**Hand-over note: stair-climbing patrol robot**

I visited a start-up that teaches fire safety to residents of old apartment blocks. Its instructors need a small patrol robot that climbs stairs in a model building, to show a class how a machine could guard a stairwell. They want ten a year, and the first ones are due in classrooms next term.

The model building exists and won't change:
- Risers are 36 mm high. Each step is a landing 300 mm square.
- Doorways are 200 mm wide and 180 mm high.

What they ask:
- Climb one riser at a time, with the body within 10° of upright.
- Turn on the spot on a landing, and stop before driving off its edge.
- Travel at 0.2 m/s or more on the flat.
- Weigh no more than 1.2 kg, so that an instructor can lift it with one hand.
- Survive a 20 N press on the middle of its top during a climb. People will touch it.
- Notice smoke or gas, a flame, heat, damp and obstacles. Take pictures of cracks. Raise an alarm by light and sound.
- One red control stops all motion but leaves the alarm working. Motion must not resume by itself.
- Charge from a USB-C supply. An instructor with a screwdriver must be able to change the cells.
- Work in dry classrooms with carpet fluff.

It is a teaching aid, not a certified alarm.

They can pay about 3,000 dollars a robot. Our workshop prints nylon and machines small parts. The tooling money covers two small moulds at most, neither for a part over 60 mm across. One technician assembles everything by hand.

## Design

**What a 36 mm riser asks for**

At the 1.2 kg limit the robot weighs 11.8 N. Positions below are in mm from the floor under the front body axle, with y to the rear.

The body must rise 36 mm and stay level. If only the front rose, the 56 mm wheelbase would pitch by asin(36/56) = 40°. So the tail needs its own lift, moving together with the front.

| Choice | Options | Decision |
|---|---|---|
| Climbing | Large wheels; tracks; wheels on swing arms | A 100 mm wheel still meets the nosing 74° from its lowest point. Tracks scrub when turning. Four arms lift both ends. |
| Driving the arm wheels | Motor in each wheel; gears from the body | Gears save four motors and keep cables out of the joints. |
| Wheels | Plain; mecanum; omni | Plain tyres scrub in a turn. Mecanum needs left and right wheels for sideways travel that nobody asks for. Omni wheels are all alike. |
| Moving the arms | Four servos; one a pair | Both arms of a pair always stand at one angle, so one servo and a cross shaft do it. |

**Arm length comes from the gears**

The body axle runs through the hollow arm pivot and drives the tip wheel through 18-tooth gears of module 0.8, spaced 14.4 mm. One equal idler gives an arm of 28.8 mm, shorter than the riser. Two reverse the tip wheel. Three give 57.6 mm and the right direction. A single large idler over that length would be 43.2 mm across; the arm is 21 mm high between its screw lugs.

At 39° the tip wheel stands 57.6 × sin 39° = 36.2 mm up. The arms swing from −60° to +100°, so they can lift 49.9 mm and fold upright to turn on a landing.

The climb:
1. The robot drives to the riser on level arms. Just short of it the front arms go to 39°, and it rolls up against it.
2. Front arms press down while rear arms push down to −39°. The body rises level.
3. It rolls on until the nosing lies between the rear body wheels (y 56) and the underside of the rear arms, which meets it at y 71.4: a window of 26/tan 39° − 10.5/sin 39° = 15.4 mm.
4. The rear arms draw up.

**A press on the roof sets the arm drive**

With the front arms level and the rear ones at −39°, the tip axles are 158.4 mm apart. The middle of the roof puts 61% of the press on the front pair. With half the weight: 0.61 × 20 + 5.9 = 18.1 N. At 57.6 mm that is 1.04 N m, or 0.52 N m an arm. I design every arm for 0.6 N m.

| Axis | Needs | Gets |
|---|---|---|
| Arm pair | 1.2 N m | Servo at a third of its 3.1 N m stall × 24/17 × 0.9 = 1.3 N m; 3.9 N m at stall |
| Wheel corner | All four together: about 2.5 N of push to mount the nosing | 0.075 N m / 26 mm = 2.9 N each |

A stall against one jammed arm puts 3.1 N m / 8.5 mm = 365 N on a tooth of the servo gear. Over a 5 mm face that is about 240 MPa, so the arm gears are 7075 aluminium, which yields at about 500 MPa. The wheel gears see 0.11 N m / 7.2 mm = 15 N, or about 18 MPa at the root, and their teeth can be acetal, which takes about 30 MPa in fatigue. The pressure in their D bores is still to be worked out. The servo's 270° become 191° at the arm, against 170° between stops.

Each wheel has a 4 × 9 × 4 ball bearing beside it, and a tip axle has a second bearing in the arm. If one pair of wheels takes the whole press and weight, each has 15.9 N. On the outer roller row, 24.8 mm beyond the bearing, the flatted 4 mm axle then sees 394 N mm / 5.1 mm³ = 77 MPa. Stainless 303 carries that: its fatigue limit is about 240 MPa.

**Wheels that turn without scrubbing**

A wheel is 52 mm across and has two staggered rows of three barrel rollers. Between rollers it drops about 0.15 mm, and the carriers stay about 0.6 mm off the floor, less what the tyres give. The price is that nothing holds the robot sideways on a cross slope, or against a push toward the side of a landing. That stays open: whether plain tyres on one pair of body wheels would hold it, and still let it turn, has to be worked out.

**One frame holds the gear centres**

A thin hull would make a poor bearing housing. A drive frame and two dowelled side plates carry the body's shafts, with their seats reamed in a jig. The hull is a cover, and the sensor tower slides over both.

**Ten robots, two moulds**

Printing avoids tools for the large covers. The wheel pieces are the most numerous: 320 carrier halves and 480 tyres a year. They get the two moulds. A carrier half fits a 50.4 mm circle and mates with its own copy, so one cavity serves.

| Pieces | Material | Process and its demands |
|---|---|---|
| Tower shell, roof, back cover | PA12 | Printed, painted; 1.2 to 1.6 mm main walls |
| Hull, door, eye panel | PA12 | Printed |
| Drive frame, side plates | PA12 | Printed; round seats open to the reamer |
| Arm cases and covers | Acetal | Milled, with 1.6 mm inside corners; hexagon broached |
| Carrier halves | Polycarbonate | Moulded; 1° draft on roller pockets and through holes, filleted roots against cracking |
| Tyres on cores | TPU on acetal | Overmoulded on turned cores; drafted slots |
| Pivot sleeves, cross shafts, arm gears, motor pinions | Aluminium 7075 | Turned; teeth hobbed |
| Wheel gears | Acetal | Turned, hobbed |
| Pivot bushes, collars, spacers | Acetal | Turned |
| Axles | Stainless 303 | Turned, ground, flats milled |
| Hubs; servo sleeves | Aluminium 6061; brass | Turned |
| Circuit boards | FR4 | Etched, soldered |

Bought: four 298:1 gearmotors with encoders, two servos, bearings, small bushes, pins, screws, two 18650 cells with holder, protector and charger, switches, camera, lamps, buzzer and sensors.

**Power, leads and stopping**

Motors at their 0.6 A limit take 2.4 A. Stalled servos take 2 × 2.1 × 6/7.4 = 3.4 A from the pack, before converter losses and electronics. The main board's fuse is 7 A. The red switch cuts motors and servos and clears a latch, so an operator must restart them. All motors sit in the body, so no cable crosses an arm joint. The tower's sensor, alarm and camera leads hang in loops over a strut, long enough to plug in with the tower lifted.

**Building and opening it**

1. Build the wheels. Their screws go in dry with a nylon patch, because thread lock cracks polycarbonate.
2. Fit motors, cross shafts and servos to the frame.
3. Insert each axle with its pivot sleeve, meshing by the timing hole, then fit the side plates.
4. Add holder and charger, lower the gearbox into the hull and screw it from below.
5. Fill and close the arms. Fit eye panel, main board, tower and back cover.
6. Fit wheels, cells and door.

The cells come out through a two-screw belly door, on a pull ribbon. The gearbox comes out as a unit once the tower and the door are off, its four screws from below are out and the leads to the hull's sensors are unplugged.

**Check against the brief**

The model that follows still lacks the arm brakes and the outer edge sensors asked for below; no robot goes to a classroom before it has both.

| Target | Verdict |
|---|---|
| 36 mm riser | Reach is 36.2 mm at 39°; the climb is to be tested. The ranger touches the riser while the tip wheel's centre is still 10 mm short, so grip must pull the wheel on. |
| Within 10° of upright | To be tested; it depends on moving both pairs together |
| Doorway 200 × 180 mm | Met: 179.5 × 161 mm |
| 300 mm landing | Stands on it: 223 mm long, arms level. Turning needs a circle of about 220 mm, arms folded; to be tested, since free rollers let the centre wander |
| Stop at edges | Missed for edges nearly alongside: the sensors lie inside the wheel track. Missed for the tip wheels on level arms: their axles cross an edge 18 mm before the sensors going forward, and 47 mm in reverse. For the body wheels, forward is to be tested; in reverse the sensors lead the axle by only 11 mm, so it must back slowly. More sensors, high on the tower's flanks, must watch the floor outside the wheels and beyond the tip wheels; their number, their angle and the view past folded arms have to be worked out. |
| 0.2 m/s | 0.27 m/s at 100 rpm; to be tested under load |
| 1.2 kg | Design mass 0.95 kg; a sum by assemblies gives about 1.07 kg without the arm brakes. To be weighed with them |
| 20 N press | Arm drive met by calculation: about 0.52 N m an arm against 0.65 steady. The printed parts are to be tested |
| Sensing and alarm | Fitted; response to be tested |
| Red stop, no self-restart | Switch and latch cut every drive, and the alarm's supply bypasses them; to be tested on the flat. Missed during a climb: with the servos cut, the body can sink onto its body wheels. Each cross shaft needs a brake that springs shut without power and holds the pair's 1.2 N m. The shaft's axis runs 7.5 mm above the frame's plate, too close for a disc brake, so it must be a wrap spring round the shaft; whether two with their releases keep within the 0.13 kg left is still open |
| USB-C, cell change | Met: USB-C charger socket in the right flank; two cross-recessed screws free the door |
| Carpet fluff | To be tested; closed arm cases and the hull are the only seals |
| Two moulds under 60 mm | Met: carrier half 50.4 mm, tyre on its core 23.4 mm |
| 3,000 dollars | Not costed; printed covers, four motors instead of eight and two servos serve it. Parts and labour have to be priced |
| Ten a year, the first next term | Not shown: the technician's hours a robot, and dates for moulds, brakes and added sensors, have to be set out |

Two dangers remain. With all arms raised it tips at an estimated 20°. On the flat the controller therefore keeps the arms level, which stretches the wheelbase from 56 to 171 mm; it folds them only at a standstill, to turn on a landing, and the push that tips the robot there has to be measured. It also rolls the last 30 mm to a riser with the front arms up, where a push from behind can tip it forward; that push has to be measured too. There is no mechanical brake yet: without power the body settles onto its body wheels.

design.py (build123d, millimetres) builds the pieces and their assembly, and ends with product, the parts list, where each made piece names the folder of its shop programs. Its other words: bodies: what moves as one, the first standing still; joins: how the copies of a body hold; joints: a tree, each at 0 in the pose drawn; couples: gears, screws, belts and cables; followers: pushed along until they touch; rolls: how it runs on the floor; cables: drawn only; order: each copy with the way it comes from, and how far; show: about six seconds of the product at work; along: threaded on before the wire is fixed; yearly: how many are made in a year; spec: the ratings, loads, sizes and flows of such a product; drives: what moves each axis. Part 1 of 3:

FILE: design.py
"""Stair-climbing patrol robot: a sensor tower on eight omni wheels, four of them on geared swing arms.

It is a scale demonstrator for model stairs: it climbs risers of STEP_H, not those of a building.
x runs to the right, y to the rear and z up; the origin lies on the floor under the front body axle.
"""
import functools
import math

from build123d import *


# ---------------------------------------------------------------- axes
WHEEL_R = 26
AXLE_Z = WHEEL_R
WHEELBASE = 56
ARM_X = 44.5  # inner face of a front arm
REAR_OUT = 4  # the rear arms and their tip wheels stand this much further out
REAR_HEADING = 0
ARM_RANGE = (-60, 100)  # the controller keeps a front and a rear arm's angles under 180 in sum, so that their wheels don't meet
OVERTRAVEL = 5  # from the controller's limit to the stop
STEP_H = 36  # rated riser
GAP = 0.3  # between printed pieces

# ---------------------------------------------------------------- gears
WHEEL_MODULE, WHEEL_TEETH, WHEEL_FACE = 0.8, 18, 4
ARM_MODULE, SLEEVE_TEETH, PINION_TEETH, SERVO_TEETH, ARM_FACE = 1, 24, 24, 17, 5
BACKLASH = 0.12
PRESSURE_ANGLE = 20
WHEEL_MESH = WHEEL_MODULE * WHEEL_TEETH
ARM_MESH = ARM_MODULE * (SLEEVE_TEETH + PINION_TEETH) / 2
IDLERS = 3
ARM_L = (IDLERS + 1) * WHEEL_MESH
GEAR_HUB_D, GEAR_HUB_L = 5.6, 1.4
IDLER_BORE, IDLER_PIN_D, IDLER_PIN_L = 3.1, 3, 8
GEAR_LEAD_IN, MOTOR_FACE, MOTOR_HUB_D, MOTOR_HUB_L, PINION_SCREW = 0.8, 3.5, 8, 3.3, (2, 3)
MARK_D, MARK_R = 1.5, 9  # timing mark
DRIVE_GEAR_X, SLEEVE_GEAR_X = 24.5, 30  # inner faces
MOTOR_LEAN, CROSS_LEAN = 30, 60  # from upright, about the body axle
MOTOR_DY = WHEEL_MESH * math.sin(math.radians(MOTOR_LEAN))
MOTOR_Z = AXLE_Z + WHEEL_MESH * math.cos(math.radians(MOTOR_LEAN))
CROSS_DY = -ARM_MESH * math.sin(math.radians(CROSS_LEAN))
CROSS_Z = AXLE_Z + ARM_MESH * math.cos(math.radians(CROSS_LEAN))
SERVO_Z = CROSS_Z + ARM_MODULE * (PINION_TEETH + SERVO_TEETH) / 2

# ---------------------------------------------------------------- omni wheel
ROLLERS = 3
ROW_X, ROW_PITCH = 66, 12.5  # inner row, and from it to the outer one
WHEEL_X = ROW_X + ROW_PITCH / 2
TYRE_D, TYRE_L = 14.5, 21
ROLLER_R = WHEEL_R - TYRE_D / 2  # from the axle to a roller's pin
SLOTS, SLOT_W, SLOT_FLOOR, SLOT_BAND, SLOT_DRAFT = 9, 2.3, 5.2, 2.4, 1
RING_D, RING_T, RING_EDGE = 9, 1.2, 0.5
CORE_D, CORE_BORE = 6, 2.1
CORE_L = TYRE_L + 2 * RING_T
ROLLER_PIN_D, ROLLER_PIN_L = 2, 28
CARRIER_R, CARRIER_T, CARRIER_EDGE, CARRIER_WALL, CARRIER_DRAFT = 25.2, 3.7, 2.2, 1.1, 1
CARRIER_FLOOR, ROLLER_END_PLAY, CARRIER_BORE = 10.8, 0.25, 4.1
CARRIER_ROOT, CARRIER_CORNER = 0.6, 0.7  # radii in the hollow: at the foot of its walls, and between them
LOBE_DIMPLE, LOBE_DIMPLE_ANGLE = (1.6, 2.2), 8
LOBE_PEG_D, LOBE_PEG_L, LOBE_PEG_R, LOBE_PEG_ANGLE = 1.6, 1.5, 22.5, 16
HUB_D, HUB_SCREW_R, HUB_SCREW_D, SET_SCREW_D, SET_SCREW_L = 19, 7.5, 2, 3, 8
HUB_T = ROW_PITCH - 2 * CARRIER_T
ROW_TURN = 30  # from the set screw to the first roller of each row
HEAD_SINK = 1.7
COLLAR_D, COLLAR_T, COLLAR_NOSE = 9, 1.6, 1  # the collar keeps a rear body wheel's rollers clear of the arm's screw heads
SPACER_D, SPACER_BORE = 11.5, 4.1

# ---------------------------------------------------------------- arm
ARM_R, ARM_T, ARM_SEAM, ARM_WALL = 10.5, 7.5, 5, 1.5
ARM_ROOM_R, ARM_GEAR_Z = 8.7, 1.8
LUG_R, LUG_TOP, LUG_WEB_W = 2.6, 9.5, 4.6
ARM_EDGE, ARM_CORNER = 0.3, 1.6  # broken edges, and the inside corners that the cutter leaves
ARM_LUGS = [(x, y) for x in (6, ARM_L + 3) for y in (-11, 11)]
IDLER_AT = [(k * WHEEL_MESH, 0) for k in range(1, IDLERS + 1)]
BOSS_D, BOSS_TOP, COVER_RIB_W, COVER_RIB_TOP = 12.5, 12, 5.5, 9
RIB_RUN_OUT, RIB_CUT_W = 2, 14
BEARING_BORE, BEARING_D, BEARING_W, BEARING_LIP_D = 4, 9, 4, 7.6  # ball bearing 684
TIP_BEARING_D, TIP_BEARING_W, TIP_RING_D, TIP_LIP_D = 7, 2, 4.9, 6.2  # ball bearing 674
TIP_BOSS_D, TIP_BOSS_T = 10.5, 1.3
CASE_RIB_T, PIN_SEAT_D, BEARING_TIGHT, LEAD_IN = 0.8, 3.1, 0.02, 0.4
BEARING_Z = ARM_GEAR_Z + WHEEL_FACE + GEAR_HUB_L
TIP_BEARING_Z = ARM_WALL - TIP_BEARING_W
SOCKET_D, SOCKET_L, HEX_AF = 17, 4, 10
STOP_R0, STOP_R1, STOP_HALF, STOP_CLEAR = 10.2, 13.5, 15, 0.5

# ---------------------------------------------------------------- shafts and bushes
AXLE_D, AXLE_FLAT, AXLE_PLAY = 4, 1.5, 0.02  # flat: from the axis
AXLE_X0, AXLE_X1 = 21, 81.5
AXLE_CLIP, CLIP_PLAY = (3.2, 7, 0.6), 0.1  # DIN 6799: groove, outside, thickness
AXLE_BUSH, CROSS_BUSH = (4, 5.5, 6, 9.5, 0.75), (6, 8, 6, 12, 1)  # bore, outside, length, flange, its thickness
INNER_BUSH, END_BUSH = (3, 4.5, 3, 7.5, 0.75), (4, 5.5, 3, 9.5, 0.75)  # for the inner end of a body axle, and the ends of a cross shaft
SLEEVE_D, SLEEVE_PLAY, HEX_TIGHT = 12, 0.08, 0.04
PIVOT_BUSH_D, PIVOT_FLANGE_D, PIVOT_FLANGE_T, PIVOT_TIGHT = 14, 17, 1, 0.05
END_PLAY = 0.1
PIVOT_BUSH_X = SLEEVE_GEAR_X + ARM_FACE + END_PLAY
CROSS_D, CROSS_FLAT, CROSS_HALF, CROSS_PLAY = 6, 2.4, 38.5, 0.03
PINION_HUB_D, PINION_PLAY = 9, 0.04
SPLINE_D, SPLINE_TEETH, SPLINE_ROOT_D, SPLINE_SEAT_D = 5.9, 25, 5.4, 7.5  # 25-tooth servo spline
SERVO_HUB_D, SERVO_HUB_PLAY = 10, 0.1
EAR_HOLE, EAR_PLAY, EAR_FLANGE, EAR_SPIGOT, EAR_SEAT = 4.4, 0.04, (6.5, 0.5), 1.5, 2.2  # the sleeves in the servos' ears

# ---------------------------------------------------------------- hull and battery door
HULL_HALF, HULL_NOSE, HULL_BOTTOM, HULL_CORNER, HULL_BILGE = 39, -49, 9, 11, 10
HULL_TAIL, HULL_TOP, HULL_WALL = 75, 48, 1.5
NOSE_WINDOW_HALF, NOSE_SILL = 27, 25.5
DOOR_HALF, DOOR_Z, DOOR_BEVEL = 22.5, 5.5, 2.2
TAB_W, TAB_X, TAB_Z = 24, 3, 4
SKID_RAMP, TAIL_SKID_W = 30, 10
DOOR_SCREWS, DOOR_SEAT_Z = [(0, -31), (0, 55.5)], 6.5
SHELL_SCREW_Y, SHELL_SCREW_X, SHELL_SCREW_Z, SHELL_BOSS_L = -35.5, 9, 44.5, 5
SILL_W, SILL_H, LEG_POCKET, LEG_FOOT_Z, FRAME_SCREW_Z = 9.6, 2, 0.8, 13.5, 11.5
LEG_PLAY, LEG_SLOT, LEG_MOUTH = 0.5, 0.6, 5  # room round the frame's legs and screw heads, travel of the rear screws, opening of the front pockets
EDGE_X, EDGE_Y, EDGE_Z, EDGE_SCREW = 21.5, {"front": -40, "rear": 67}, 17, 9.5  # stair-edge sensors
EDGE_HEAD = (10.2, 5.8, 7)

# ---------------------------------------------------------------- side plates
SIDE_X = PIVOT_BUSH_X + PIVOT_FLANGE_T  # inner face
SIDE_Y, SIDE_BOTTOM, SIDE_SKIN, SIDE_RIB = (-38, 66), 14, 1.5, 2.4
PIVOT_BOSS_D, PIVOT_BOSS_X, SERVO_EYE_D = 18, 40, 15
BULKHEAD_Y, BULKHEAD_T, PILLAR_D = (-36.5, 18), 2.4, 6.6
SIDE_SCREWS = [(-34.5, 26.5), (BULKHEAD_Y[1], 43), (37, 20.5)]  # y and z
DOWELS, DOWEL_D, DOWEL_L, DOWEL_SEAT, DOWEL_PLAY = [(-28, 21), (BULKHEAD_Y[1], 21)], 3, 8, 6, 0.03
DOWEL_TIGHT = 0.03
DOWEL_SEAT_D = DOWEL_D - DOWEL_TIGHT  # the dowels are pressed into the frame, and slide in the side plates

# ---------------------------------------------------------------- bought drives and cells
MOTOR_W, MOTOR_H, MOTOR_GEARS, MOTOR_CAN, MOTOR_BACK = 12, 10, 9, 15, 32  # N20 gearmotor
MOTOR_SHAFT, MOTOR_FLAT, MOTOR_SHAFT_L, MOTOR_BOSS, MOTOR_SCREWS = 3, 1, 10, 4, 9
MOTOR_PILOT = MOTOR_BOSS + 0.03
SERVO_L, SERVO_W, SERVO_EARS, SERVO_EAR_T, SERVO_UP, SERVO_DOWN = 40.4, 20, 54.5, 2.5, 10, 26.7  # standard servo
SERVO_AXIS, SERVO_COLLAR, SERVO_SPLINE_L, SERVO_HOLES = 10.1, 1.6, 3.8, (49.5, 10)
SERVO_MID = SERVO_L / 2 - SERVO_AXIS
HOLDER_L, HOLDER_W, HOLDER_H, HOLDER_FLOOR, HOLDER_Y = 77, 41, 20, 1.5, 12
HOLDER_HOLES = [(8, -15.5), (8, 15.5)]
INSULATOR_D, INSULATOR_T = 7, 0.25
HOLDER_END_T, RIBBON_W, RIBBON_T = 1.5, 10, 0.2
POLE_SHOULDER, POLE_SLOT = 0.8, 8  # at each plus end the tray stands this far proud of the contact
FUSE, FUSE_Z, PACK_X = (8.5, 8, 4), 21, {"plus": 6, "tap": -3.5, "minus": -9.5}  # the leads leave the holder's front end
THERMISTOR, THERMISTOR_AT = (3.6, 8, 1.2), (10, 42)
PROTECTOR, PROTECTOR_Z = (36, 7, 1), 35
CELL_D, CELL_L, CELL_PITCH, CELL_Z = 18.4, 65, 20, 10.8  # 18650 cell

# ---------------------------------------------------------------- drive frame and main board
FRAME_X, FRAME_T, FRAME_Z, FRAME_FRONT, FRAME_BACK = 18.5, 2, 28.5, -34, 72
LEG_X, LEG_Y, LEG_D = 15, (-30.5, 55), 7
FRONT_LEGS, REAR_LEGS = ([(x, y) for x in (-LEG_X, LEG_X)] for y in LEG_Y)
FRAME_LEGS = FRONT_LEGS + REAR_LEGS
PLATE_BACK, MOTOR_SINK = 60, 0.5
PLATE_WINDOW_HALF, PLATE_WINDOWS = 14, [(-23, -7), (-3, 14), (28, 50)]
WEB_T = 1.6
WEB_Y = (FRAME_FRONT, BULKHEAD_Y[1] - WEB_T / 2)
APRON_X = DRIVE_GEAR_X - GAP - INNER_BUSH[4]  # outer face
APRON_HALF = 5  # above, below and behind the axles
TIE_Y, TIE_Z = (65.8, 69.8), 44.3
SERVO_X = FRAME_X - SERVO_EAR_T
SERVO_TOP = SERVO_X + SERVO_UP + SERVO_COLLAR + SERVO_SPLINE_L
SERVO_SEAT_Z = SERVO_Z - SERVO_W / 2 - GAP
TOWER_W, TOWER_T, TOWER_TOP = 8, 9.5, 68.5
PINION_X = FRAME_X + FRAME_T + CROSS_BUSH[4] + GAP
PAIRS = {"front": (0, 0, 1), "rear": (WHEELBASE, REAR_OUT, -1)}  # axle y, offset outward, side of the servo
BOARD_T, BOARD_HOLE, LEAD_HOLE = 1.6, 2.4, 0.9
MAIN_HALF, MAIN_FRONT, MAIN_BACK, MAIN_Z = 33, -40, 54, 74
MAIN_HOLES = [(22.5, -35.5), (-19.5, -25), (22.5, 14), (-22.5, 20.5), (19.5, 49)]
MAIN_SLOT, MAIN_SLOT_Y = (28, 7), 17.5
POST_D, POST_FIN, SHELF_T, SHELF_FOOT_Z = 6, 8, 3.5, 44.5
CHARGER, CHARGER_AT, CHARGER_HOLES = (23, 25), (23.5, 31), [(-8, 9), (8, 9)]
CHARGER_PLUGS = {"charge": ("PH3", 0, 9), "thermistor": ("PH2", 6.5, 3.8)}  # kind, x, y on the charger
PLUG_KINDS = {  # JST: poles, pitch
    "PH2": (2, 2), "PH3": (3, 2), "PH4": (4, 2), "PH5": (5, 2), "PH6": (6, 2), "PH7": (7, 2), "XH3": (3, 2.5), "VH2": (2, 3.96), "VH4": (4, 3.96),
}
PLUG_SIZES = {2: (3.9, 4.5, 8), 2.5: (4.9, 5.8, 9.8), 3.96: (3.9, 8.5, 14)}  # by pitch: added length, width, mated height
POWER_PIN_HOLE, POWER_PIN_DY = 1.7, 0.55
MAIN_PLUGS = {  # kind, x, y
    "battery": ("VH2", 21, 37), "switches": ("VH4", 4.5, 48),
    "front left motor": ("PH6", 17.5, 1), "front right motor": ("PH6", 2, 1),
    "rear left motor": ("PH6", 7.5, 34), "rear right motor": ("PH6", -8, 34),
    "front servo": ("XH3", -19, 10), "rear servo": ("XH3", 25, 25),
    "front left edge": ("PH3", -10, -29), "ranger": ("PH4", 0.5, -29), "front right edge": ("PH3", 11, -29),
    "rear left edge": ("PH3", 15, 8), "rear right edge": ("PH3", 15, 25.5),
    "sensors": ("PH7", -6, -22), "alarm": ("PH5", 9, -22), "camera": ("PH4", 23, -22),
}

# ---------------------------------------------------------------- tower
SHELL_WALL, SHELL_BACK_WALL, SHELL_CORNER = 1.2, 1.6, 5
FACE_Y, HEAD_Y, ROOF_Z, ROOF_T = -53, -52, 151.5, 1.3
BACK_Y = 60
TAIL_Y = HULL_TAIL + GAP + SHELL_BACK_WALL
FLANK_HALF, HEAD_HALF = 40.6, 41.8
SHELL_ROWS = [  # height, half width, front, back: one row at each crease
    (19, 39.4, FACE_Y, TAIL_Y), (30, FLANK_HALF, FACE_Y, TAIL_Y), (48, FLANK_HALF, FACE_Y, TAIL_Y), (52, 41.4, FACE_Y, TAIL_Y),
    (64, FLANK_HALF, -54.5, TAIL_Y), (69, 40.1, -51.5, TAIL_Y), (80, 40.3, -49, 66), (86, 40.8, FACE_Y, BACK_Y),
    (116, 41.5, FACE_Y, BACK_Y), (118.5, 40.6, -50.8, BACK_Y), (122, HEAD_HALF, HEAD_Y, BACK_Y), (ROOF_Z - ROOF_T, HEAD_HALF, HEAD_Y, BACK_Y),
]
SKIRT_Z, CHEEK_Y = 41, (-45, -37)
STRUT_Y, STRUT_Z, STRUT_W = 4, 118.5, 4  # between the lines of the sensor board's and the camera's screws
SEAM_W, SEAM_DEPTH, HEAD_SEAM_Z, HEAD_SEAM_X, LENS_SLIT_TOP = 0.6, 0.3, 126, 33, 140
FASCIA_HALF, FASCIA_Z = 32.5, (87, 113)
STUB_AT, STUB_D, STUB_X = (-44, 107), 2.5, -43
EYE_WINDOW_HALF, EYE_WINDOW_TOP = 32.5, 50.5
EYE_D, EYE_L, EYE_PITCH, EYE_Z = 16, 11, 27, 39
PANEL_HALF, PANEL_T, PANEL_BOTTOM, PANEL_TOP = 34, 2, 22, 53
RANGER, RANGER_Y, RANGER_HOLES = (48, 23), -44, [(-21, 8.5), (21, -8.5)]
SENSOR_Z = 102
GAS_X, GAS_D, GAS_RING_H, GAS_CAP_D, GAS_H = -5, 19.5, 7.5, 15.5, 15
HUMID_X, HUMID, HUMID_LIFT, HUMID_GRID = 22.5, (15.5, 12, 5.5), 2.5, 2.4
FLAME_X, LED_D, LED_RIM_D, LED_H = -28, 5, 5.8, 8.6
SENSOR_BOARD, SENSOR_Y = (65, 27), -46.5
SENSOR_HOLES = [(x, z) for x in (-24, 24) for z in (-10, 10)]
LENS_Z, LENS_D, LENS_HOLE = 132, 5, 6.6
CAMERA, CAMERA_Y, CAMERA_HOLES = (36, 20), -44.5, [(-14.5, 6.5), (14.5, -6.5)]
LAMPS = {"Blue lamp": (-23.5, -38.5), "White lamp": (21.5, -38.5), "Green lamp": (-22.5, -27), "Red lamp": (-21.5, -16)}
BUZZER_AT, BUZZER_D, BUZZER_H, BUZZER_PITCH, LED_PITCH = (24, -27), 12, 9.5, 7.6, 2.54
ALARM_BOARD, ALARM_Y, ALARM_HOLES, ALARM_NOTCH = (66, 31), -26.5, [(-29, 0), (13, 0)], (35, 2.7)
LAMP_SPACER, BUZZER_SPACER, SPACER_H = (3.4, 5), (8.6, 12), 6  # bore and outside
ALARM_Z = ROOF_Z - SPACER_H - BOARD_T
SENSOR_PLUG, ALARM_PLUG = (11, 10), (-3, 10)  # on their boards
USB_X, USB_Y, USB_Z = 35, 28, 63
USB_SHELL, USB_GRIP, USB_CABLE_D = (8.25, 2.4, 6.65), (12, 6.4, 12), 4.5  # USB-C plug
BACK_HALF, BACK_Z, BACK_T = 35.5, (87, 147), 1.6  # back cover
BACK_MID = sum(BACK_Z) / 2
BACK_LAP = 2.5
BACK_SCREWS = [(x, z) for x in (-31.5, 31.5) for z in (-26, 26)]
VENT, VENT_PITCH, VENTS, VENT_Z = (2, 20), 5, 10, -13
SWITCH_X, SWITCH_Z, SWITCH_CUT, SWITCH_RIM, SWITCH_DEPTH = 14, 130, (19.2, 13), (21, 15, 2), 12.5
BEAD_Z, BEAD_R = 21.5, 2.6
DRIPS = [(-27, 21, 4, -26.5, 13.5, 1.9), (-18, 21.5, 3, -17.8, 19.5, 2.2), (-4, 21, 4.6, -3.3, 16.5, 2.6),
         (12.5, 21, 3.4, 12, 13.5, 1), (24, 26, 3.6, 27.5, 21, 2.6), (-6, 24.6, 1.3, 2.5, 29, 1.6)]  # x, z and radius at root and tip

# ---------------------------------------------------------------- screws: thread, head diameter, head height
M1_6, M2, M3, ST2_2, ST2_9 = (1.6, 3.2, 1.3), (2, 4, 1.6), (3, 5.6, 2.4), (2.2, 4.2, 1.8), (2.9, 5.5, 2.4)
PILOT_2_2, CLEAR_2_2, PILOT_2_9, CLEAR_3, BOSS_2_2 = 1.7, 2.5, 2.3, 3.4, 5
SMALL_SCREW_L, ARM_SCREW_L, FRAME_SCREW_L = 6.5, 9.5, 13
SUNK_SCREW_D, SUNK_SCREW_L, SUNK_HEAD_D = 3, 10, 6
INSERT_D, INSERT_L = 4, 4

UP = (Align.CENTER, Align.CENTER, Align.MIN)
DOWN = (Align.CENTER, Align.CENTER, Align.MAX)
SIDES = {"left": -1, "right": 1}


# ================================================================ sketches and planes
def polar(r, angle):
    return r * math.cos(math.radians(angle)), r * math.sin(math.radians(angle))


def flank(x, side=1):
    """A plane across the robot's width whose sketch coordinates are y and z."""
    return Plane.YZ.offset(side * x)


def front(y):
    """A plane facing the viewer whose sketch coordinates are x and z."""
    return Plane.XZ.offset(-y)


def across(side, x, y, z, spin=0):
    """A piece's z points out to that side; its x is turned by spin from +y toward +z."""
    return Plane((side * x, y, z), x_dir=(0, *polar(1, spin)), z_dir=(side, 0, 0)).location


def lead_in(mouth, d):
    """The chamfer of a bore that runs from mouth along its z."""
    with BuildPart() as cone:
        with Locations(mouth):
            Cone(d / 2 + LEAD_IN, d / 2 - LEAD_IN, 2 * LEAD_IN, align=UP)
    return cone.part


def drilled(mouth, d, depth):
    """A blind bore that runs from mouth along its z and ends in the drill's point."""
    with BuildPart() as bore:
        revolve(half_section([(0, 0), (d / 2, 0), (d / 2, depth), (0, depth + 0.3 * d)]), Axis.Z)
    return mouth * bore.part


def link(plane, a, b, width):
    """A bar with round ends from a to b."""
    with BuildSketch(plane) as sketch:
        SlotCenterPoint((Vector(a) + Vector(b)) / 2, b, width)
    return sketch.sketch


def outline(points, plane=Plane.XY):
    with BuildSketch(plane) as sketch:
        with BuildLine():
            Polyline(*points, close=True)
        make_face()
    return sketch.sketch


def half_section(points):
    """Half of a round piece, as (radius, z) corners."""
    return outline(points, Plane.XZ)


def discs(plane, centres, d):
    with BuildSketch(plane) as sketch:
        with Locations(*centres):
            Circle(d / 2)
    return sketch.sketch


def patch(plane, u0, u1, v0, v1, r=0):
    with BuildSketch(plane) as sketch:
        with Locations(((u0 + u1) / 2, (v0 + v1) / 2)):
            RectangleRounded(abs(u1 - u0), abs(v1 - v0), r) if r else Rectangle(abs(u1 - u0), abs(v1 - v0))
    return sketch.sketch


def sector(plane, centre, r0, r1, a0, a1):
    at = lambda r, a: Vector(centre) + Vector(polar(r, a))
    with BuildSketch(plane) as sketch:
        with BuildLine():
            for r in (r0, r1):
                ThreePointArc(at(r, a0), at(r, (a0 + a1) / 2), at(r, a1))
            for a in (a0, a1):
                Line(at(r0, a), at(r1, a))
        make_face()
    return sketch.sketch


def d_bore(d, flat):
    with BuildSketch() as sketch:
        Circle(d / 2)
        with Locations((flat, 0)):
            Rectangle(d, d, align=(Align.MIN, Align.CENTER), mode=Mode.SUBTRACT)
    return sketch.sketch


def tip_d(module, teeth):
    return module * (teeth + 2)


def gear_outline(module, teeth):
    """Involute spur teeth, the first one on +x."""
    pitch, alpha = module * teeth / 2, math.radians(PRESSURE_ANGLE)
    base, tip, root = pitch * math.cos(alpha), pitch + module, pitch - 1.25 * module
    involute = lambda a: math.tan(a) - a
    half = lambda r: math.degrees((math.pi * module / 2 - BACKLASH) / (2 * pitch) + involute(alpha) - involute(math.acos(base / r)))
    step, mid = 360 / teeth, (base + tip) / 2
    with BuildSketch() as sketch:
        with BuildLine():
            for a in (k * step for k in range(teeth)):
                for way in (-1, 1):
                    Line(polar(root, a + way * half(base)), polar(base, a + way * half(base)))
                    ThreePointArc(*(polar(r, a + way * half(r)) for r in (base, mid, tip)))
                ThreePointArc(polar(tip, a - half(tip)), polar(tip, a), polar(tip, a + half(tip)))
                ThreePointArc(polar(root, a + half(base)), polar(root, a + step / 2), polar(root, a + step - half(base)))
        make_face()
    return sketch.sketch


def spline_corners(play):
    """The 25-tooth servo spline, a groove on +x; play opens it all round."""
    step, top, root = 360 / SPLINE_TEETH, SPLINE_D / 2 + play, SPLINE_ROOT_D / 2 + play
    return [polar(r, (k + f) * step) for k in range(SPLINE_TEETH) for r, f in ((root, 0), (top, 0.4), (top, 0.6))]


# ================================================================ omni wheel
def make_roller_tyre():
    end_r = math.sqrt(WHEEL_R**2 - (TYRE_L / 2) ** 2) - ROLLER_R  # the barrel follows the wheel's circle
    with BuildPart() as tyre:
        with BuildSketch(Plane.XZ):
            with BuildLine():
                ThreePointArc((end_r, -TYRE_L / 2), (TYRE_D / 2, 0), (end_r, TYRE_L / 2))
                Polyline((end_r, TYRE_L / 2), (CORE_D / 2, TYRE_L / 2), (CORE_D / 2, -TYRE_L / 2), (end_r, -TYRE_L / 2))
            make_face()
        revolve(axis=Axis.Z)
        for way in (-1, 1):
            with BuildSketch(Plane((0, 0, way * SLOT_BAND / 2), x_dir=(1, 0, 0), z_dir=(0, 0, way))):
                with PolarLocations(SLOT_FLOOR, SLOTS):
                    Rectangle(3, SLOT_W, align=(Align.MIN, Align.CENTER))
            extrude(amount=TYRE_L / 2, taper=-SLOT_DRAFT, mode=Mode.SUBTRACT)
    return tyre.part


def make_roller_core():
    with BuildPart() as core:
        Cylinder(CORE_D / 2, CORE_L)
        with Locations(*[(0, 0, way * (TYRE_L + RING_T) / 2) for way in (-1, 1)]):
            Cylinder(RING_D / 2, RING_T)
        rims = core.edges().filter_by(GeomType.CIRCLE).group_by(Axis.Z)
        fillet(rims[0] + rims[-1], RING_EDGE)
        Hole(CORE_BORE / 2)
    return core.part


LOBES = [(k + 0.5) * 360 / ROLLERS for k in range(ROLLERS)]
CARRIER_SCREWS = [polar(HUB_SCREW_R, a) for a in LOBES]
ROLLER_POCKET = CORE_L + 2 * ROLLER_END_PLAY


def carrier_outside():
    """A carrier half before it is cored out from its joint face."""
    with BuildPart() as half:
        Cylinder(CARRIER_R, CARRIER_T, align=UP)
        fillet(half.edges().filter_by(GeomType.CIRCLE).sort_by(Axis.Z)[-1], CARRIER_EDGE)
        with BuildSketch():
            with PolarLocations(CARRIER_FLOOR + WHEEL_R / 2, ROLLERS):
                RectangleRounded(WHEEL_R, ROLLER_POCKET, 2)
        extrude(amount=CARRIER_T, taper=-CARRIER_DRAFT, mode=Mode.SUBTRACT)
        with Locations(*[Location((*polar(CARRIER_R, a), CARRIER_T - CARRIER_EDGE), a) for lobe in LOBES for a in (lobe - LOBE_DIMPLE_ANGLE, lobe + LOBE_DIMPLE_ANGLE)]):
            Box(*LOBE_DIMPLE, CARRIER_EDGE, align=UP, mode=Mode.SUBTRACT)
        for z, centres, d in ((0, [(0, 0)], CARRIER_BORE), (0, CARRIER_SCREWS, HUB_SCREW_D + 0.3), (CARRIER_T - HEAD_SINK, CARRIER_SCREWS, M2[1] + 0.4)):
            extrude(discs(Plane.XY.offset(z), centres, d), CARRIER_T - z, taper=-CARRIER_DRAFT, mode=Mode.SUBTRACT)  # the bore centres the row on the axle
    return half.part


def make_carrier_half():
    """z = 0 is the face on which two halves are cemented; the first roller lies on +x."""
    pegs, seats = ([polar(LOBE_PEG_R, a + way * LOBE_PEG_ANGLE) for a in LOBES] for way in (1, -1))
    with BuildPart() as half:
        add(carrier_outside())
        with BuildSketch():  # each lobe is hollow from the joint face, between walls and the seats of the pins
            Circle(CARRIER_R - CARRIER_WALL - 0.8)
            Circle(HUB_SCREW_R, mode=Mode.SUBTRACT)
            with Locations(*CARRIER_SCREWS):
                Circle(M2[1] / 2 + 0.2 + CARRIER_WALL, mode=Mode.SUBTRACT)
            with PolarLocations(CARRIER_FLOOR + WHEEL_R / 2, ROLLERS):
                RectangleRounded(WHEEL_R + 2 * CARRIER_WALL, ROLLER_POCKET + 2 * CARRIER_WALL, 2 + CARRIER_WALL, mode=Mode.SUBTRACT)
            with PolarLocations(ROLLER_R, ROLLERS):
                RectangleRounded(ROLLER_PIN_D + 2 * CARRIER_WALL, ROLLER_PIN_L + 2 * CARRIER_WALL, 1, mode=Mode.SUBTRACT)
            with Locations(*pegs, *seats):
                Circle(LOBE_PEG_D / 2 + CARRIER_WALL, mode=Mode.SUBTRACT)
            with PolarLocations(HUB_SCREW_R - 1, ROLLERS):  # and so is the hub, between the screws
                RectangleRounded(6, 5.6, 2)
            for amount in (-CARRIER_CORNER, 2 * CARRIER_CORNER, -CARRIER_CORNER):  # the walls meet in round corners
                offset(amount=amount)
        extrude(amount=CARRIER_T - CARRIER_WALL, mode=Mode.SUBTRACT)
        fillet(half.faces(Select.LAST).sort_by(Axis.Z)[-1].edges(), CARRIER_ROOT)  # and stand on a fillet, since a notch cracks polycarbonate
        with PolarLocations(ROLLER_R, ROLLERS):  # seats for the pins
            Cylinder(ROLLER_PIN_D / 2 + 0.02, ROLLER_PIN_L + 0.2, rotation=(90, 0, 0), mode=Mode.SUBTRACT)
        extrude(discs(Plane.XY, pegs, LOBE_PEG_D), -LOBE_PEG_L)
        extrude(discs(Plane.XY, seats, LOBE_PEG_D + 0.1), LOBE_PEG_L + 0.3, mode=Mode.SUBTRACT)
    return half.part


HUB_HOLES = [polar(HUB_SCREW_R, ROW_TURN + k * 180 / ROLLERS) for k in range(2 * ROLLERS)]


def make_wheel_hub():
    with BuildPart() as hub:
        Cylinder(HUB_D / 2, HUB_T)
        Hole(AXLE_D / 2)
        chamfer(hub.edges().filter_by(GeomType.CIRCLE), 0.3)
        with Locations(*HUB_HOLES):
            Hole(HUB_SCREW_D / 2)
        extrude(discs(Plane.YZ, [(0, 0)], SET_SCREW_D), HUB_D, mode=Mode.SUBTRACT)
    return hub.part


def make_thrust_collar():
    """The nose bears on the inner ring of the wheel's bearing."""
    with BuildPart() as collar:
        Cylinder(COLLAR_D / 2, COLLAR_T, align=DOWN)
        Cylinder(GEAR_HUB_D / 2, COLLAR_NOSE, align=UP)
        Hole(SPACER_BORE / 2)
    return collar.part


def make_wheel_spacer():
    with BuildPart() as spacer:
        Cylinder(SPACER_D / 2, REAR_OUT, align=UP)
        chamfer(spacer.edges().filter_by(GeomType.CIRCLE), 0.3)
        Hole(SPACER_BORE / 2)
    return spacer.part


# ================================================================ arm: x runs to the tip, z outward from the inner face
ARM_AXLES = [(0, 0), (ARM_L, 0)]


def arm_outline(z, r):
    with BuildSketch(Plane.XY.offset(z)) as sketch:
        with Locations((ARM_L / 2, 0)):
            SlotCenterToCenter(ARM_L, 2 * r)
    return sketch.sketch


def milled(z, *outlines):
    """Outlines as one, rounded where they cross."""
    with BuildSketch(Plane.XY.offset(z)) as sketch:
        add(outlines)
        offset(amount=ARM_CORNER)
        offset(amount=-ARM_CORNER)
    return sketch.sketch


def arm_plan(z):
    return milled(z, arm_outline(0, ARM_R), discs(Plane.XY, ARM_LUGS, 2 * LUG_R))


def make_arm_case():
    lug_x, lug_half = polar(STOP_R1, STOP_HALF)
    with BuildPart() as case:
        extrude(arm_plan(0), ARM_SEAM)
        chamfer(case.faces().sort_by(Axis.Z)[0].edges(), ARM_EDGE)
        extrude(arm_outline(ARM_WALL, ARM_ROOM_R), ARM_SEAM, mode=Mode.SUBTRACT)
        socket = milled(0, discs(Plane.XY, [(0, 0)], SOCKET_D), sector(Plane.XY, (0, 0), HEX_AF / 2, STOP_R1, -STOP_HALF, STOP_HALF))
        extrude(socket, SOCKET_L, dir=(0, 0, -1))  # with the lug that meets the side plate's stop
        tip_boss = discs(Plane.XY, [(ARM_L, 0)], TIP_BOSS_D)
        extrude(milled(0, tip_boss, patch(Plane.XY, lug_x, ARM_L, -lug_half, lug_half)), CASE_RIB_T, dir=(0, 0, -1))  # a rib backs the idlers' pins, which are shut in between case and cover
        extrude(tip_boss, -TIP_BOSS_T)
        with BuildSketch(Plane.XY.offset(-SOCKET_L)):
            RegularPolygon(HEX_AF / 2, 6, major_radius=False)
        extrude(amount=SOCKET_L + ARM_WALL, mode=Mode.SUBTRACT)
        add(lead_in(Pos(0, 0, -SOCKET_L), HEX_AF), mode=Mode.SUBTRACT)
        extrude(discs(Plane.XY, IDLER_AT, PIN_SEAT_D), ARM_WALL, mode=Mode.SUBTRACT)
        extrude(discs(Plane.XY.offset(TIP_BEARING_Z), [(ARM_L, 0)], TIP_BEARING_D - BEARING_TIGHT), TIP_BEARING_W, mode=Mode.SUBTRACT)  # the tip axle's second bearing
        mouths = case.edges().filter_by(GeomType.CIRCLE).filter_by_position(Axis.Z, ARM_WALL, ARM_WALL).filter_by(lambda e: e.is_closed)
        chamfer(mouths.sort_by(Axis.X)[-1], ARM_EDGE)
        with Locations((ARM_L, 0)):
            Hole(TIP_LIP_D / 2)
        with Locations(*ARM_LUGS):
            Hole(PILOT_2_2 / 2)
    return case.part


def arm_rib_top(z):
    """Between the bosses the rib is lower, where the rollers pass."""
    with BuildSketch(Plane.XY.offset(z)) as sketch:
        with Locations((ARM_L / 2, 0)):
            SlotOverall(ARM_L - BOSS_D - 2 * RIB_RUN_OUT, RIB_CUT_W)
    return sketch.sketch


def lug_webs(axle):
    """The two screw bosses at one end of a cover, each tied to the bearing's boss."""
    return [discs(Plane.XY, [axle], BOSS_D), *(link(Plane.XY, axle, lug, LUG_WEB_W) for lug in ARM_LUGS if abs(lug[0] - axle[0]) < ARM_R)]


def make_arm_cover():
    with BuildPart() as cover:
        extrude(arm_plan(ARM_SEAM), ARM_T - ARM_SEAM)
        chamfer(cover.faces().sort_by(Axis.Z)[0].edges(), ARM_EDGE)
        extrude(discs(Plane.XY.offset(ARM_T), ARM_AXLES, BOSS_D), BOSS_TOP - ARM_T)
        chamfer(cover.edges().group_by(Axis.Z)[-1], ARM_EDGE)
        extrude(milled(ARM_T, *lug_webs(ARM_AXLES[0]), *lug_webs(ARM_AXLES[1]), arm_outline(0, COVER_RIB_W / 2)), LUG_TOP - ARM_T)
        extrude(arm_rib_top(COVER_RIB_TOP), LUG_TOP, mode=Mode.SUBTRACT)
        extrude(arm_outline(0, ARM_ROOM_R), ARM_T - ARM_WALL, mode=Mode.SUBTRACT)
        extrude(discs(Plane.XY, ARM_AXLES, BEARING_D - BEARING_TIGHT), BEARING_Z + BEARING_W, mode=Mode.SUBTRACT)
        extrude(discs(Plane.XY, IDLER_AT, PIN_SEAT_D), IDLER_PIN_L + END_PLAY, mode=Mode.SUBTRACT)
        mouths = cover.edges().filter_by(GeomType.CIRCLE).filter_by_position(Axis.Z, ARM_T - ARM_WALL, ARM_T - ARM_WALL)
        chamfer(mouths.filter_by(lambda e: e.is_closed), ARM_EDGE)
        with Locations(*ARM_AXLES):
            Hole(BEARING_LIP_D / 2)
        with Locations(*ARM_LUGS):
            Hole(CLEAR_2_2 / 2)
    return cover.part


def keyed_gear(hub_l):
    """The D bore opens in a cone at z = 0, the side that meets the axle first."""
    with BuildPart() as gear:
        extrude(gear_outline(WHEEL_MODULE, WHEEL_TEETH), WHEEL_FACE)
        Cylinder(GEAR_HUB_D / 2, WHEEL_FACE + hub_l, align=UP)
        extrude(d_bore(AXLE_D, AXLE_FLAT + AXLE_PLAY), WHEEL_FACE + hub_l, mode=Mode.SUBTRACT)
        Cone(AXLE_FLAT + GEAR_LEAD_IN, AXLE_FLAT, GEAR_LEAD_IN, align=UP, mode=Mode.SUBTRACT)
    return gear.part


def make_axle_gear():
    return keyed_gear(GEAR_HUB_L)


def make_drive_gear():
    return keyed_gear(0)


def make_idler_gear():
    with BuildPart() as gear:
        extrude(gear_outline(WHEEL_MODULE, WHEEL_TEETH), WHEEL_FACE)
        Hole(IDLER_BORE / 2)
    return gear.part


MOTOR_PINION_L, PINION_SCREW_Z = MOTOR_FACE + MOTOR_HUB_L, MOTOR_FACE + PINION_SCREW[0] / 2 + GAP


def make_motor_pinion():
    """z runs inward from the outer face, which is set flush with the end of the motor's shaft."""
    with BuildPart() as gear:
        Cylinder(MOTOR_HUB_D / 2, MOTOR_PINION_L, align=UP)
        extrude(gear_outline(WHEEL_MODULE, WHEEL_TEETH), MOTOR_FACE)
        extrude(d_bore(MOTOR_SHAFT + PINION_PLAY, MOTOR_FLAT + PINION_PLAY / 2), MOTOR_PINION_L, mode=Mode.SUBTRACT)
        extrude(discs(Plane.YZ, [(0, PINION_SCREW_Z)], PINION_SCREW[0]), MOTOR_HUB_D, mode=Mode.SUBTRACT)
    return gear.part


# Along an axle, z = 0 is its inner end.
BODY_AXLE_L = AXLE_X1 - AXLE_X0
TIP_AXLE_X = ARM_X + TIP_BEARING_Z - 0.5
TIP_AXLE_L = AXLE_X1 - TIP_AXLE_X
AXLE_CLIP_X = DRIVE_GEAR_X + WHEEL_FACE
BODY_AXLE_FLATS = [(0, AXLE_CLIP_X - AXLE_X0), (ARM_X + ARM_GEAR_Z - AXLE_X0, BODY_AXLE_L)]
TIP_AXLE_FLATS = [(ARM_X + ARM_GEAR_Z - TIP_AXLE_X, TIP_AXLE_L)]
BODY_AXLE_GROOVES = [AXLE_CLIP_X - AXLE_X0]
BODY_AXLE_JOURNAL = (INNER_BUSH[0] - AXLE_PLAY, DRIVE_GEAR_X - AXLE_X0)  # diameter, length
CROSS_FLATS = [(0, CROSS_HALF - PINION_X), (CROSS_HALF + PINION_X, 2 * CROSS_HALF)]
CROSS_JOURNAL = (END_BUSH[0] - CROSS_PLAY, CROSS_HALF - SLEEVE_GEAR_X - ARM_FACE)
SHAFT_CHAMFER = 0.3


def shaft(d, length, flat, flats, grooves=(), journals=(None, None)):
    """journals: the steps at its two ends."""
    (d0, l0), (d1, l1) = (journal or (d, 1) for journal in journals)
    with BuildPart() as bar:
        Cylinder(d0 / 2, l0, align=UP)
        extrude(discs(Plane.XY.offset(l0), [(0, 0)], d), length - l0 - l1)
        extrude(discs(Plane.XY.offset(length), [(0, 0)], d1), -l1)
        rims = bar.edges().filter_by(GeomType.CIRCLE).sort_by(Axis.Z)
        chamfer([rims[0], rims[-1]], SHAFT_CHAMFER)
        for z in grooves:
            revolve(patch(Plane.XZ, AXLE_CLIP[0] / 2, d, z, z + AXLE_CLIP[2] + CLIP_PLAY), Axis.Z, mode=Mode.SUBTRACT)
        for z0, z1 in flats:
            extrude(patch(Plane.XZ, flat, d, z0, z1), d, both=True, mode=Mode.SUBTRACT)
    return bar.part


def make_body_axle():
    return shaft(AXLE_D - AXLE_PLAY, BODY_AXLE_L, AXLE_FLAT, BODY_AXLE_FLATS, BODY_AXLE_GROOVES, (BODY_AXLE_JOURNAL, None))


def make_tip_axle():
    return shaft(AXLE_D - AXLE_PLAY, TIP_AXLE_L, AXLE_FLAT, TIP_AXLE_FLATS)


def make_cross_shaft():
    return shaft(CROSS_D - CROSS_PLAY, 2 * CROSS_HALF, CROSS_FLAT, CROSS_FLATS, journals=(CROSS_JOURNAL, CROSS_JOURNAL))


# ================================================================ arm drive
def sleeve_lengths(out):
    """From the gear's inner face to the shoulder that the arm stands on, and to the end of the hexagon."""
    return ARM_X + out - SOCKET_L - SLEEVE_GEAR_X, ARM_X + out + ARM_WALL - END_PLAY - SLEEVE_GEAR_X


def pivot_sleeve(out):
    shoulder, length = sleeve_lengths(out)
    r = (SLEEVE_D - SLEEVE_PLAY) / 2
    with BuildPart() as sleeve:
        Cylinder(r, length, align=UP)
        chamfer(sleeve.edges().filter_by(GeomType.CIRCLE).sort_by(Axis.Z)[-1], 0.8)
        with BuildSketch(Plane.XY.offset(shoulder)):
            Circle(SLEEVE_D)
            RegularPolygon((HEX_AF + HEX_TIGHT) / 2, 6, major_radius=False, mode=Mode.SUBTRACT)
        extrude(amount=length, mode=Mode.SUBTRACT)
        extrude(gear_outline(ARM_MODULE, SLEEVE_TEETH), ARM_FACE)
        Hole(AXLE_BUSH[1] / 2)
        with Locations((MARK_R, 0)):  # timing mark: with the arms level, it points to the rear on both sides
            Hole(MARK_D / 2)
    return sleeve.part


def make_front_pivot_sleeve():
    return pivot_sleeve(0)


def make_rear_pivot_sleeve():
    return pivot_sleeve(REAR_OUT)


def bush_length(out):
    return ARM_X + out - SOCKET_L - END_PLAY - PIVOT_BUSH_X


def pivot_bush(out):
    with BuildPart() as bush:
        Cylinder((PIVOT_BUSH_D + PIVOT_TIGHT) / 2, bush_length(out), align=UP)
        chamfer(bush.edges().filter_by(GeomType.CIRCLE).sort_by(Axis.Z)[-1], 0.3)
        Cylinder(PIVOT_FLANGE_D / 2, PIVOT_FLANGE_T, align=UP)
        Hole(SLEEVE_D / 2)
    return bush.part


def make_front_pivot_bush():
    return pivot_bush(0)


def make_rear_pivot_bush():
    return pivot_bush(REAR_OUT)


PINION_L = SLEEVE_GEAR_X + ARM_FACE - PINION_X


def make_cross_pinion():
    """z runs inward from the outer face."""
    with BuildPart() as gear:
        Cylinder(PINION_HUB_D / 2, PINION_L, align=UP)
        chamfer(gear.edges().filter_by(GeomType.CIRCLE).sort_by(Axis.Z)[-1], 0.3)
        extrude(gear_outline(ARM_MODULE, PINION_TEETH), ARM_FACE)
        extrude(d_bore(CROSS_D, CROSS_FLAT + AXLE_PLAY), PINION_L, mode=Mode.SUBTRACT)
    return gear.part


SERVO_GEAR_X = SERVO_TOP - SERVO_SPLINE_L + 0.5
SERVO_GEAR_FACE, SERVO_GEAR_L = SLEEVE_GEAR_X + ARM_FACE - SERVO_GEAR_X, HULL_HALF - GAP - SERVO_GEAR_X
SPLINE_GRIP = SERVO_TOP - SERVO_GEAR_X
SPLINE_PLAY = 0.02


def make_servo_gear():
    """Its hub runs in the side plate, which takes the tooth force off the servo."""
    with BuildPart() as gear:
        Cylinder((SERVO_HUB_D - SERVO_HUB_PLAY) / 2, SERVO_GEAR_L, align=UP)
        chamfer(gear.edges().filter_by(GeomType.CIRCLE).sort_by(Axis.Z)[-1], 0.3)
        extrude(gear_outline(ARM_MODULE, SERVO_TEETH), SERVO_GEAR_FACE)
        extrude(outline(spline_corners(SPLINE_PLAY)), SERVO_GEAR_L, mode=Mode.SUBTRACT)
        with Locations((0, 0, SERVO_GEAR_L)):
            Cylinder(SPLINE_SEAT_D / 2, SERVO_GEAR_L - SPLINE_GRIP, align=DOWN, mode=Mode.SUBTRACT)
    return gear.part


def make_servo_sleeve():
    """A hollow dowel through a servo's ear into the frame; z = 0 is the underside of its flange."""
    with BuildPart() as sleeve:
        Cylinder((EAR_HOLE - EAR_PLAY) / 2, SERVO_EAR_T + EAR_SPIGOT, align=DOWN)
        chamfer(sleeve.edges().filter_by(GeomType.CIRCLE).sort_by(Axis.Z)[0], 0.3)
        Cylinder(EAR_FLANGE[0] / 2, EAR_FLANGE[1], align=UP)
        Hole(M3[0] / 2)
    return sleeve.part


# ================================================================ hull, door, drive frame and side plates
@functools.cache
def hull_body(inset):
    with BuildPart() as body:
        plan = patch(Plane.XY.offset(HULL_BOTTOM + inset), inset - HULL_HALF, HULL_HALF - inset, HULL_NOSE + inset, HULL_TAIL - inset, HULL_CORNER - inset)
        extrude(plan, HULL_TOP - HULL_BOTTOM)
        fillet(body.faces().sort_by(Axis.Z)[0].edges(), HULL_BILGE - inset)
    return body.part


FLOOR_Z = HULL_BOTTOM + HULL_WALL
BAY = (-HOLDER_W / 2 - GAP, HOLDER_W / 2 + GAP, HOLDER_Y - HOLDER_L / 2 - GAP, HOLDER_Y + HOLDER_L / 2 + GAP)
EDGE_SENSORS = {f"{pair} {hand} edge": (side, y) for pair, y in EDGE_Y.items() for hand, side in SIDES.items()}
EDGE_POSTS = [(side * (EDGE_X - EDGE_SCREW), y) for side, y in EDGE_SENSORS.values()]
PIVOTS = [(y, AXLE_Z) for y, _, _ in PAIRS.values()]
CROSS_AXES = [(y + CROSS_DY, CROSS_Z) for y, _, _ in PAIRS.values()]

def make_hull():
    """A cover under the gearbox, whose side plates close its flanks."""
    with BuildPart() as hull:
        add(hull_body(0))
        add(hull_body(HULL_WALL), mode=Mode.SUBTRACT)
        extrude(patch(front(HULL_NOSE), -NOSE_WINDOW_HALF, NOSE_WINDOW_HALF, NOSE_SILL, HULL_TOP), -2 * HULL_WALL, mode=Mode.SUBTRACT)
        for side in SIDES.values():
            way = (side, 0, 0)
            extrude(patch(flank(SIDE_X - GAP, side), SIDE_Y[0] - GAP, SIDE_Y[1] + GAP, HULL_BOTTOM, HULL_TOP), HULL_HALF, dir=way, mode=Mode.SUBTRACT)
            extrude(discs(flank(SLEEVE_GEAR_X, side), PIVOTS, tip_d(ARM_MODULE, SLEEVE_TEETH) + 1), SIDE_X - GAP - SLEEVE_GEAR_X, dir=way, mode=Mode.SUBTRACT)
        pad, spots = front(TAIL_Y - SHELL_BACK_WALL), [(side * SHELL_SCREW_X, SHELL_SCREW_Z) for side in SIDES.values()]
        extrude(discs(pad, spots, BOSS_2_2), SHELL_BOSS_L)  # the shell's screws clamp it on pads
        extrude(discs(pad, spots, PILOT_2_2), SHELL_BOSS_L, mode=Mode.SUBTRACT)
        floor = Plane.XY.offset(FLOOR_Z)
        for y in LEG_Y:  # it hangs on the frame's legs by two sills
            extrude(patch(floor, HULL_BILGE - HULL_HALF, HULL_HALF - HULL_BILGE, y - SILL_W / 2, y + SILL_W / 2), SILL_H)
        with BuildSketch(floor):  # pads under the legs
            with Locations(*FRONT_LEGS):
                Circle(SILL_W / 2)
            with Locations(*REAR_LEGS):
                Rectangle(SILL_W, SILL_W)
        extrude(amount=LEG_FOOT_Z + LEG_POCKET - FLOOR_Z)
        with BuildSketch(Plane.XY.offset(LEG_FOOT_Z)):  # the front legs stand in pockets, the rear ones in grooves that take up the prints' scatter in length
            with Locations(*FRONT_LEGS):
                Circle((LEG_D + LEG_PLAY) / 2)
                Rectangle(LEG_MOUTH, SILL_W / 2, align=(Align.CENTER, Align.MIN))  # open toward the battery bay, which leaves no wall there
            with Locations(*REAR_LEGS):
                Rectangle(LEG_D + LEG_PLAY, SILL_W)
        extrude(amount=LEG_POCKET, mode=Mode.SUBTRACT)
        extrude(discs(floor, DOOR_SCREWS, 2 * INSERT_D), INSERT_L)
        extrude(discs(floor, EDGE_POSTS, BOSS_2_2), EDGE_Z - FLOOR_Z)
        extrude(discs(floor, EDGE_POSTS, PILOT_2_2), EDGE_Z, mode=Mode.SUBTRACT)
        for side, y in EDGE_SENSORS.values():  # windows of the edge sensors
            w, d = EDGE_HEAD[0] / 2 + GAP, EDGE_HEAD[1] / 2 + GAP
            extrude(patch(Plane.XY, side * EDGE_X - w, side * EDGE_X + w, y - d, y + d), EDGE_Z, mode=Mode.SUBTRACT)
        extrude(patch(Plane.XY, *BAY, 1), EDGE_Z, mode=Mode.SUBTRACT)
        extrude(discs(Plane.XY, DOOR_SCREWS, INSERT_D), FLOOR_Z + INSERT_L, mode=Mode.SUBTRACT)
        for d, top in ((CLEAR_3, LEG_FOOT_Z), (ST2_9[1] + LEG_PLAY, FRAME_SCREW_Z)):  # the frame screws, whose heads lie under the belly's skin
            with BuildSketch():
                with Locations(*FRONT_LEGS):
                    Circle(d / 2)
                with Locations(*REAR_LEGS):
                    SlotCenterToCenter(LEG_SLOT, d, rotation=90)
            extrude(amount=top, mode=Mode.SUBTRACT)
        extrude(patch(Plane.XY.offset(HULL_TOP), -ARM_X, ARM_X, HULL_NOSE, HULL_TAIL), HULL_TOP, mode=Mode.SUBTRACT)
    return hull.part


def make_battery_door():
    cells, run = FRAME_Z - HOLDER_H - 0.1, (HULL_BOTTOM - TAB_Z) / math.tan(math.radians(SKID_RAMP))
    with BuildPart() as door:
        extrude(patch(Plane.XY.offset(DOOR_Z), -DOOR_HALF, DOOR_HALF, BAY[2] - 0.8, BAY[3] + 0.8, 3), HULL_BOTTOM - DOOR_Z)
        chamfer(door.faces().sort_by(Axis.Z)[0].edges(), DOOR_BEVEL)
        for (_, y), way, x, width in zip(DOOR_SCREWS, (-1, 1), (TAB_X, 0), (TAB_W, TAIL_SKID_W)):  # a skid round each screw rides over a nosing both ways
            toe = y + way * M3[1] * 0.7
            heel = 2 * y - toe
            skid = [(toe, TAB_Z), (toe + way * run * 0.9, TAB_Z + 0.9 * (HULL_BOTTOM - TAB_Z)), (toe + way * run * 0.9, HULL_BOTTOM), (heel - way * run, HULL_BOTTOM), (heel, TAB_Z)]
            extrude(outline(skid, flank(x)), width / 2, both=True)
        extrude(patch(Plane.XY.offset(cells), *BAY, 1), HULL_BOTTOM, mode=Mode.SUBTRACT)
        with BuildSketch(Plane.XY.offset(DOOR_Z + 1.3)):  # pockets; the ribs between them keep the cells in
            with Locations((0, HOLDER_Y)):
                with GridLocations(0, 24, 1, 3):
                    RectangleRounded(36, 22, 2)
        extrude(amount=HULL_BOTTOM, mode=Mode.SUBTRACT)
        extrude(discs(Plane.XY, DOOR_SCREWS, M3[1] + 0.6), DOOR_SEAT_Z, mode=Mode.SUBTRACT)
        extrude(discs(Plane.XY, DOOR_SCREWS, CLEAR_3), HULL_BOTTOM, mode=Mode.SUBTRACT)
    return door.part


def side_plate(side):
    """The gearbox's outer wall: it carries the pivots, the ends of the cross shafts and one servo gear."""
    way, inner = (side, 0, 0), flank(SIDE_X, side)
    low, high = ARM_RANGE[0] - OVERTRAVEL - STOP_HALF, ARM_RANGE[1] + OVERTRAVEL + STOP_HALF
    stops = {"front": (-180 - low, 180 - high), "rear": (high, 360 + low)}
    servo_y = next(y + CROSS_DY for y, _, servo_side in PAIRS.values() if servo_side == side)
    shell_screw, pad = [(SHELL_SCREW_Y, SHELL_SCREW_Z)], flank(FLANK_HALF - SHELL_WALL, side)
    with BuildPart() as plate:
        extrude(patch(inner, *SIDE_Y, SIDE_BOTTOM, HULL_TOP), HULL_HALF, dir=way)
        add(hull_body(0), mode=Mode.INTERSECT)
        with BuildSketch(inner):  # pockets between the rim, the bosses and the ribs that join them
            add(patch(Plane.XY, SIDE_Y[0] + SIDE_RIB, SIDE_Y[1] - SIDE_RIB, DOWELS[0][1], HULL_TOP - SIDE_RIB))
            for centres, d in ((PIVOTS, PIVOT_BOSS_D + 2), (CROSS_AXES, END_BUSH[3] + 2), (SIDE_SCREWS + DOWELS + shell_screw, PILLAR_D + 2)):
                add(discs(Plane.XY, centres, d), mode=Mode.SUBTRACT)
            for a, b in (*zip(PIVOTS, CROSS_AXES), (SIDE_SCREWS[1], DOWELS[1]), *(((y, z), (y, HULL_TOP)) for y, z in CROSS_AXES)):
                add(link(Plane.XY, a, b, 2 * SIDE_RIB), mode=Mode.SUBTRACT)
        extrude(amount=HULL_HALF - SIDE_SKIN - SIDE_X, dir=way, mode=Mode.SUBTRACT)
        r, foot = SERVO_EYE_D / 2, HULL_TOP
        extrude(outline([(servo_y - 1.5 * r, foot), (servo_y + 1.5 * r, foot), (servo_y + r, SERVO_Z), (servo_y - r, SERVO_Z)], inner), HULL_HALF - GAP - SIDE_X, dir=way)
        extrude(discs(inner, [(servo_y, SERVO_Z)], SERVO_EYE_D), HULL_HALF - GAP - SIDE_X, dir=way)
        for pair, (y, out, _) in PAIRS.items():  # pivot bosses, each with the stop for its arm
            extrude(discs(inner, [(y, AXLE_Z)], PIVOT_BOSS_D), PIVOT_BOSS_X + out - SIDE_X, dir=way)
            extrude(sector(inner, (y, AXLE_Z), PIVOT_BOSS_D / 2, STOP_R0, *stops[pair]), PIVOT_BOSS_X + out - SIDE_X, dir=way)  # a web ties the stop to its boss
            extrude(sector(inner, (y, AXLE_Z), STOP_R0, STOP_R1, *stops[pair]), ARM_X + out - STOP_CLEAR - SIDE_X, dir=way)
        extrude(discs(pad, shell_screw, BOSS_2_2), -SHELL_BOSS_L, dir=way)  # the shell's screw clamps it on a pad
        extrude(discs(pad, shell_screw, PILOT_2_2), -SHELL_BOSS_L, dir=way, mode=Mode.SUBTRACT)
        for centres, d in side_bores(side):
            extrude(discs(inner, centres, d), ARM_X, dir=way, mode=Mode.SUBTRACT)
            for centre in centres:
                add(lead_in(across(side, SIDE_X, *centre), d), mode=Mode.SUBTRACT)
        with Locations(*[across(side, HULL_HALF, *spot) for spot in SIDE_SCREWS]):
            CounterSinkHole(CLEAR_3 / 2, SUNK_HEAD_D / 2, HULL_HALF - SIDE_X, 90)  # the shell slides down over the heads
    return plate.part


def side_bores(side):
    """What is reamed in a side plate, in one jig."""
    servo = [(y + CROSS_DY, SERVO_Z) for y, _, servo_side in PAIRS.values() if servo_side == side]
    return (PIVOTS, PIVOT_BUSH_D), (CROSS_AXES, END_BUSH[1]), (servo, SERVO_HUB_D), (DOWELS, DOWEL_D + DOWEL_PLAY)


def make_left_side_plate():
    return side_plate(SIDES["left"])


def make_right_side_plate():
    return side_plate(SIDES["right"])


def servo_holes(y):
    """y and z of the ear screws of the servo that drives the arms at y."""
    return [(y + CROSS_DY + SERVO_MID + u * SERVO_HOLES[0] / 2, SERVO_Z + v * SERVO_HOLES[1] / 2) for u in (-1, 1) for v in (-1, 1)]


CHARGER_Z = USB_Z - 2 * BOARD_T
CHARGER_SCREWS = [(CHARGER_AT[0] + x, CHARGER_AT[1] + y) for x, y in CHARGER_HOLES]
HOLDER_SCREWS = [(y, HOLDER_Y + x) for x, y in HOLDER_HOLES]
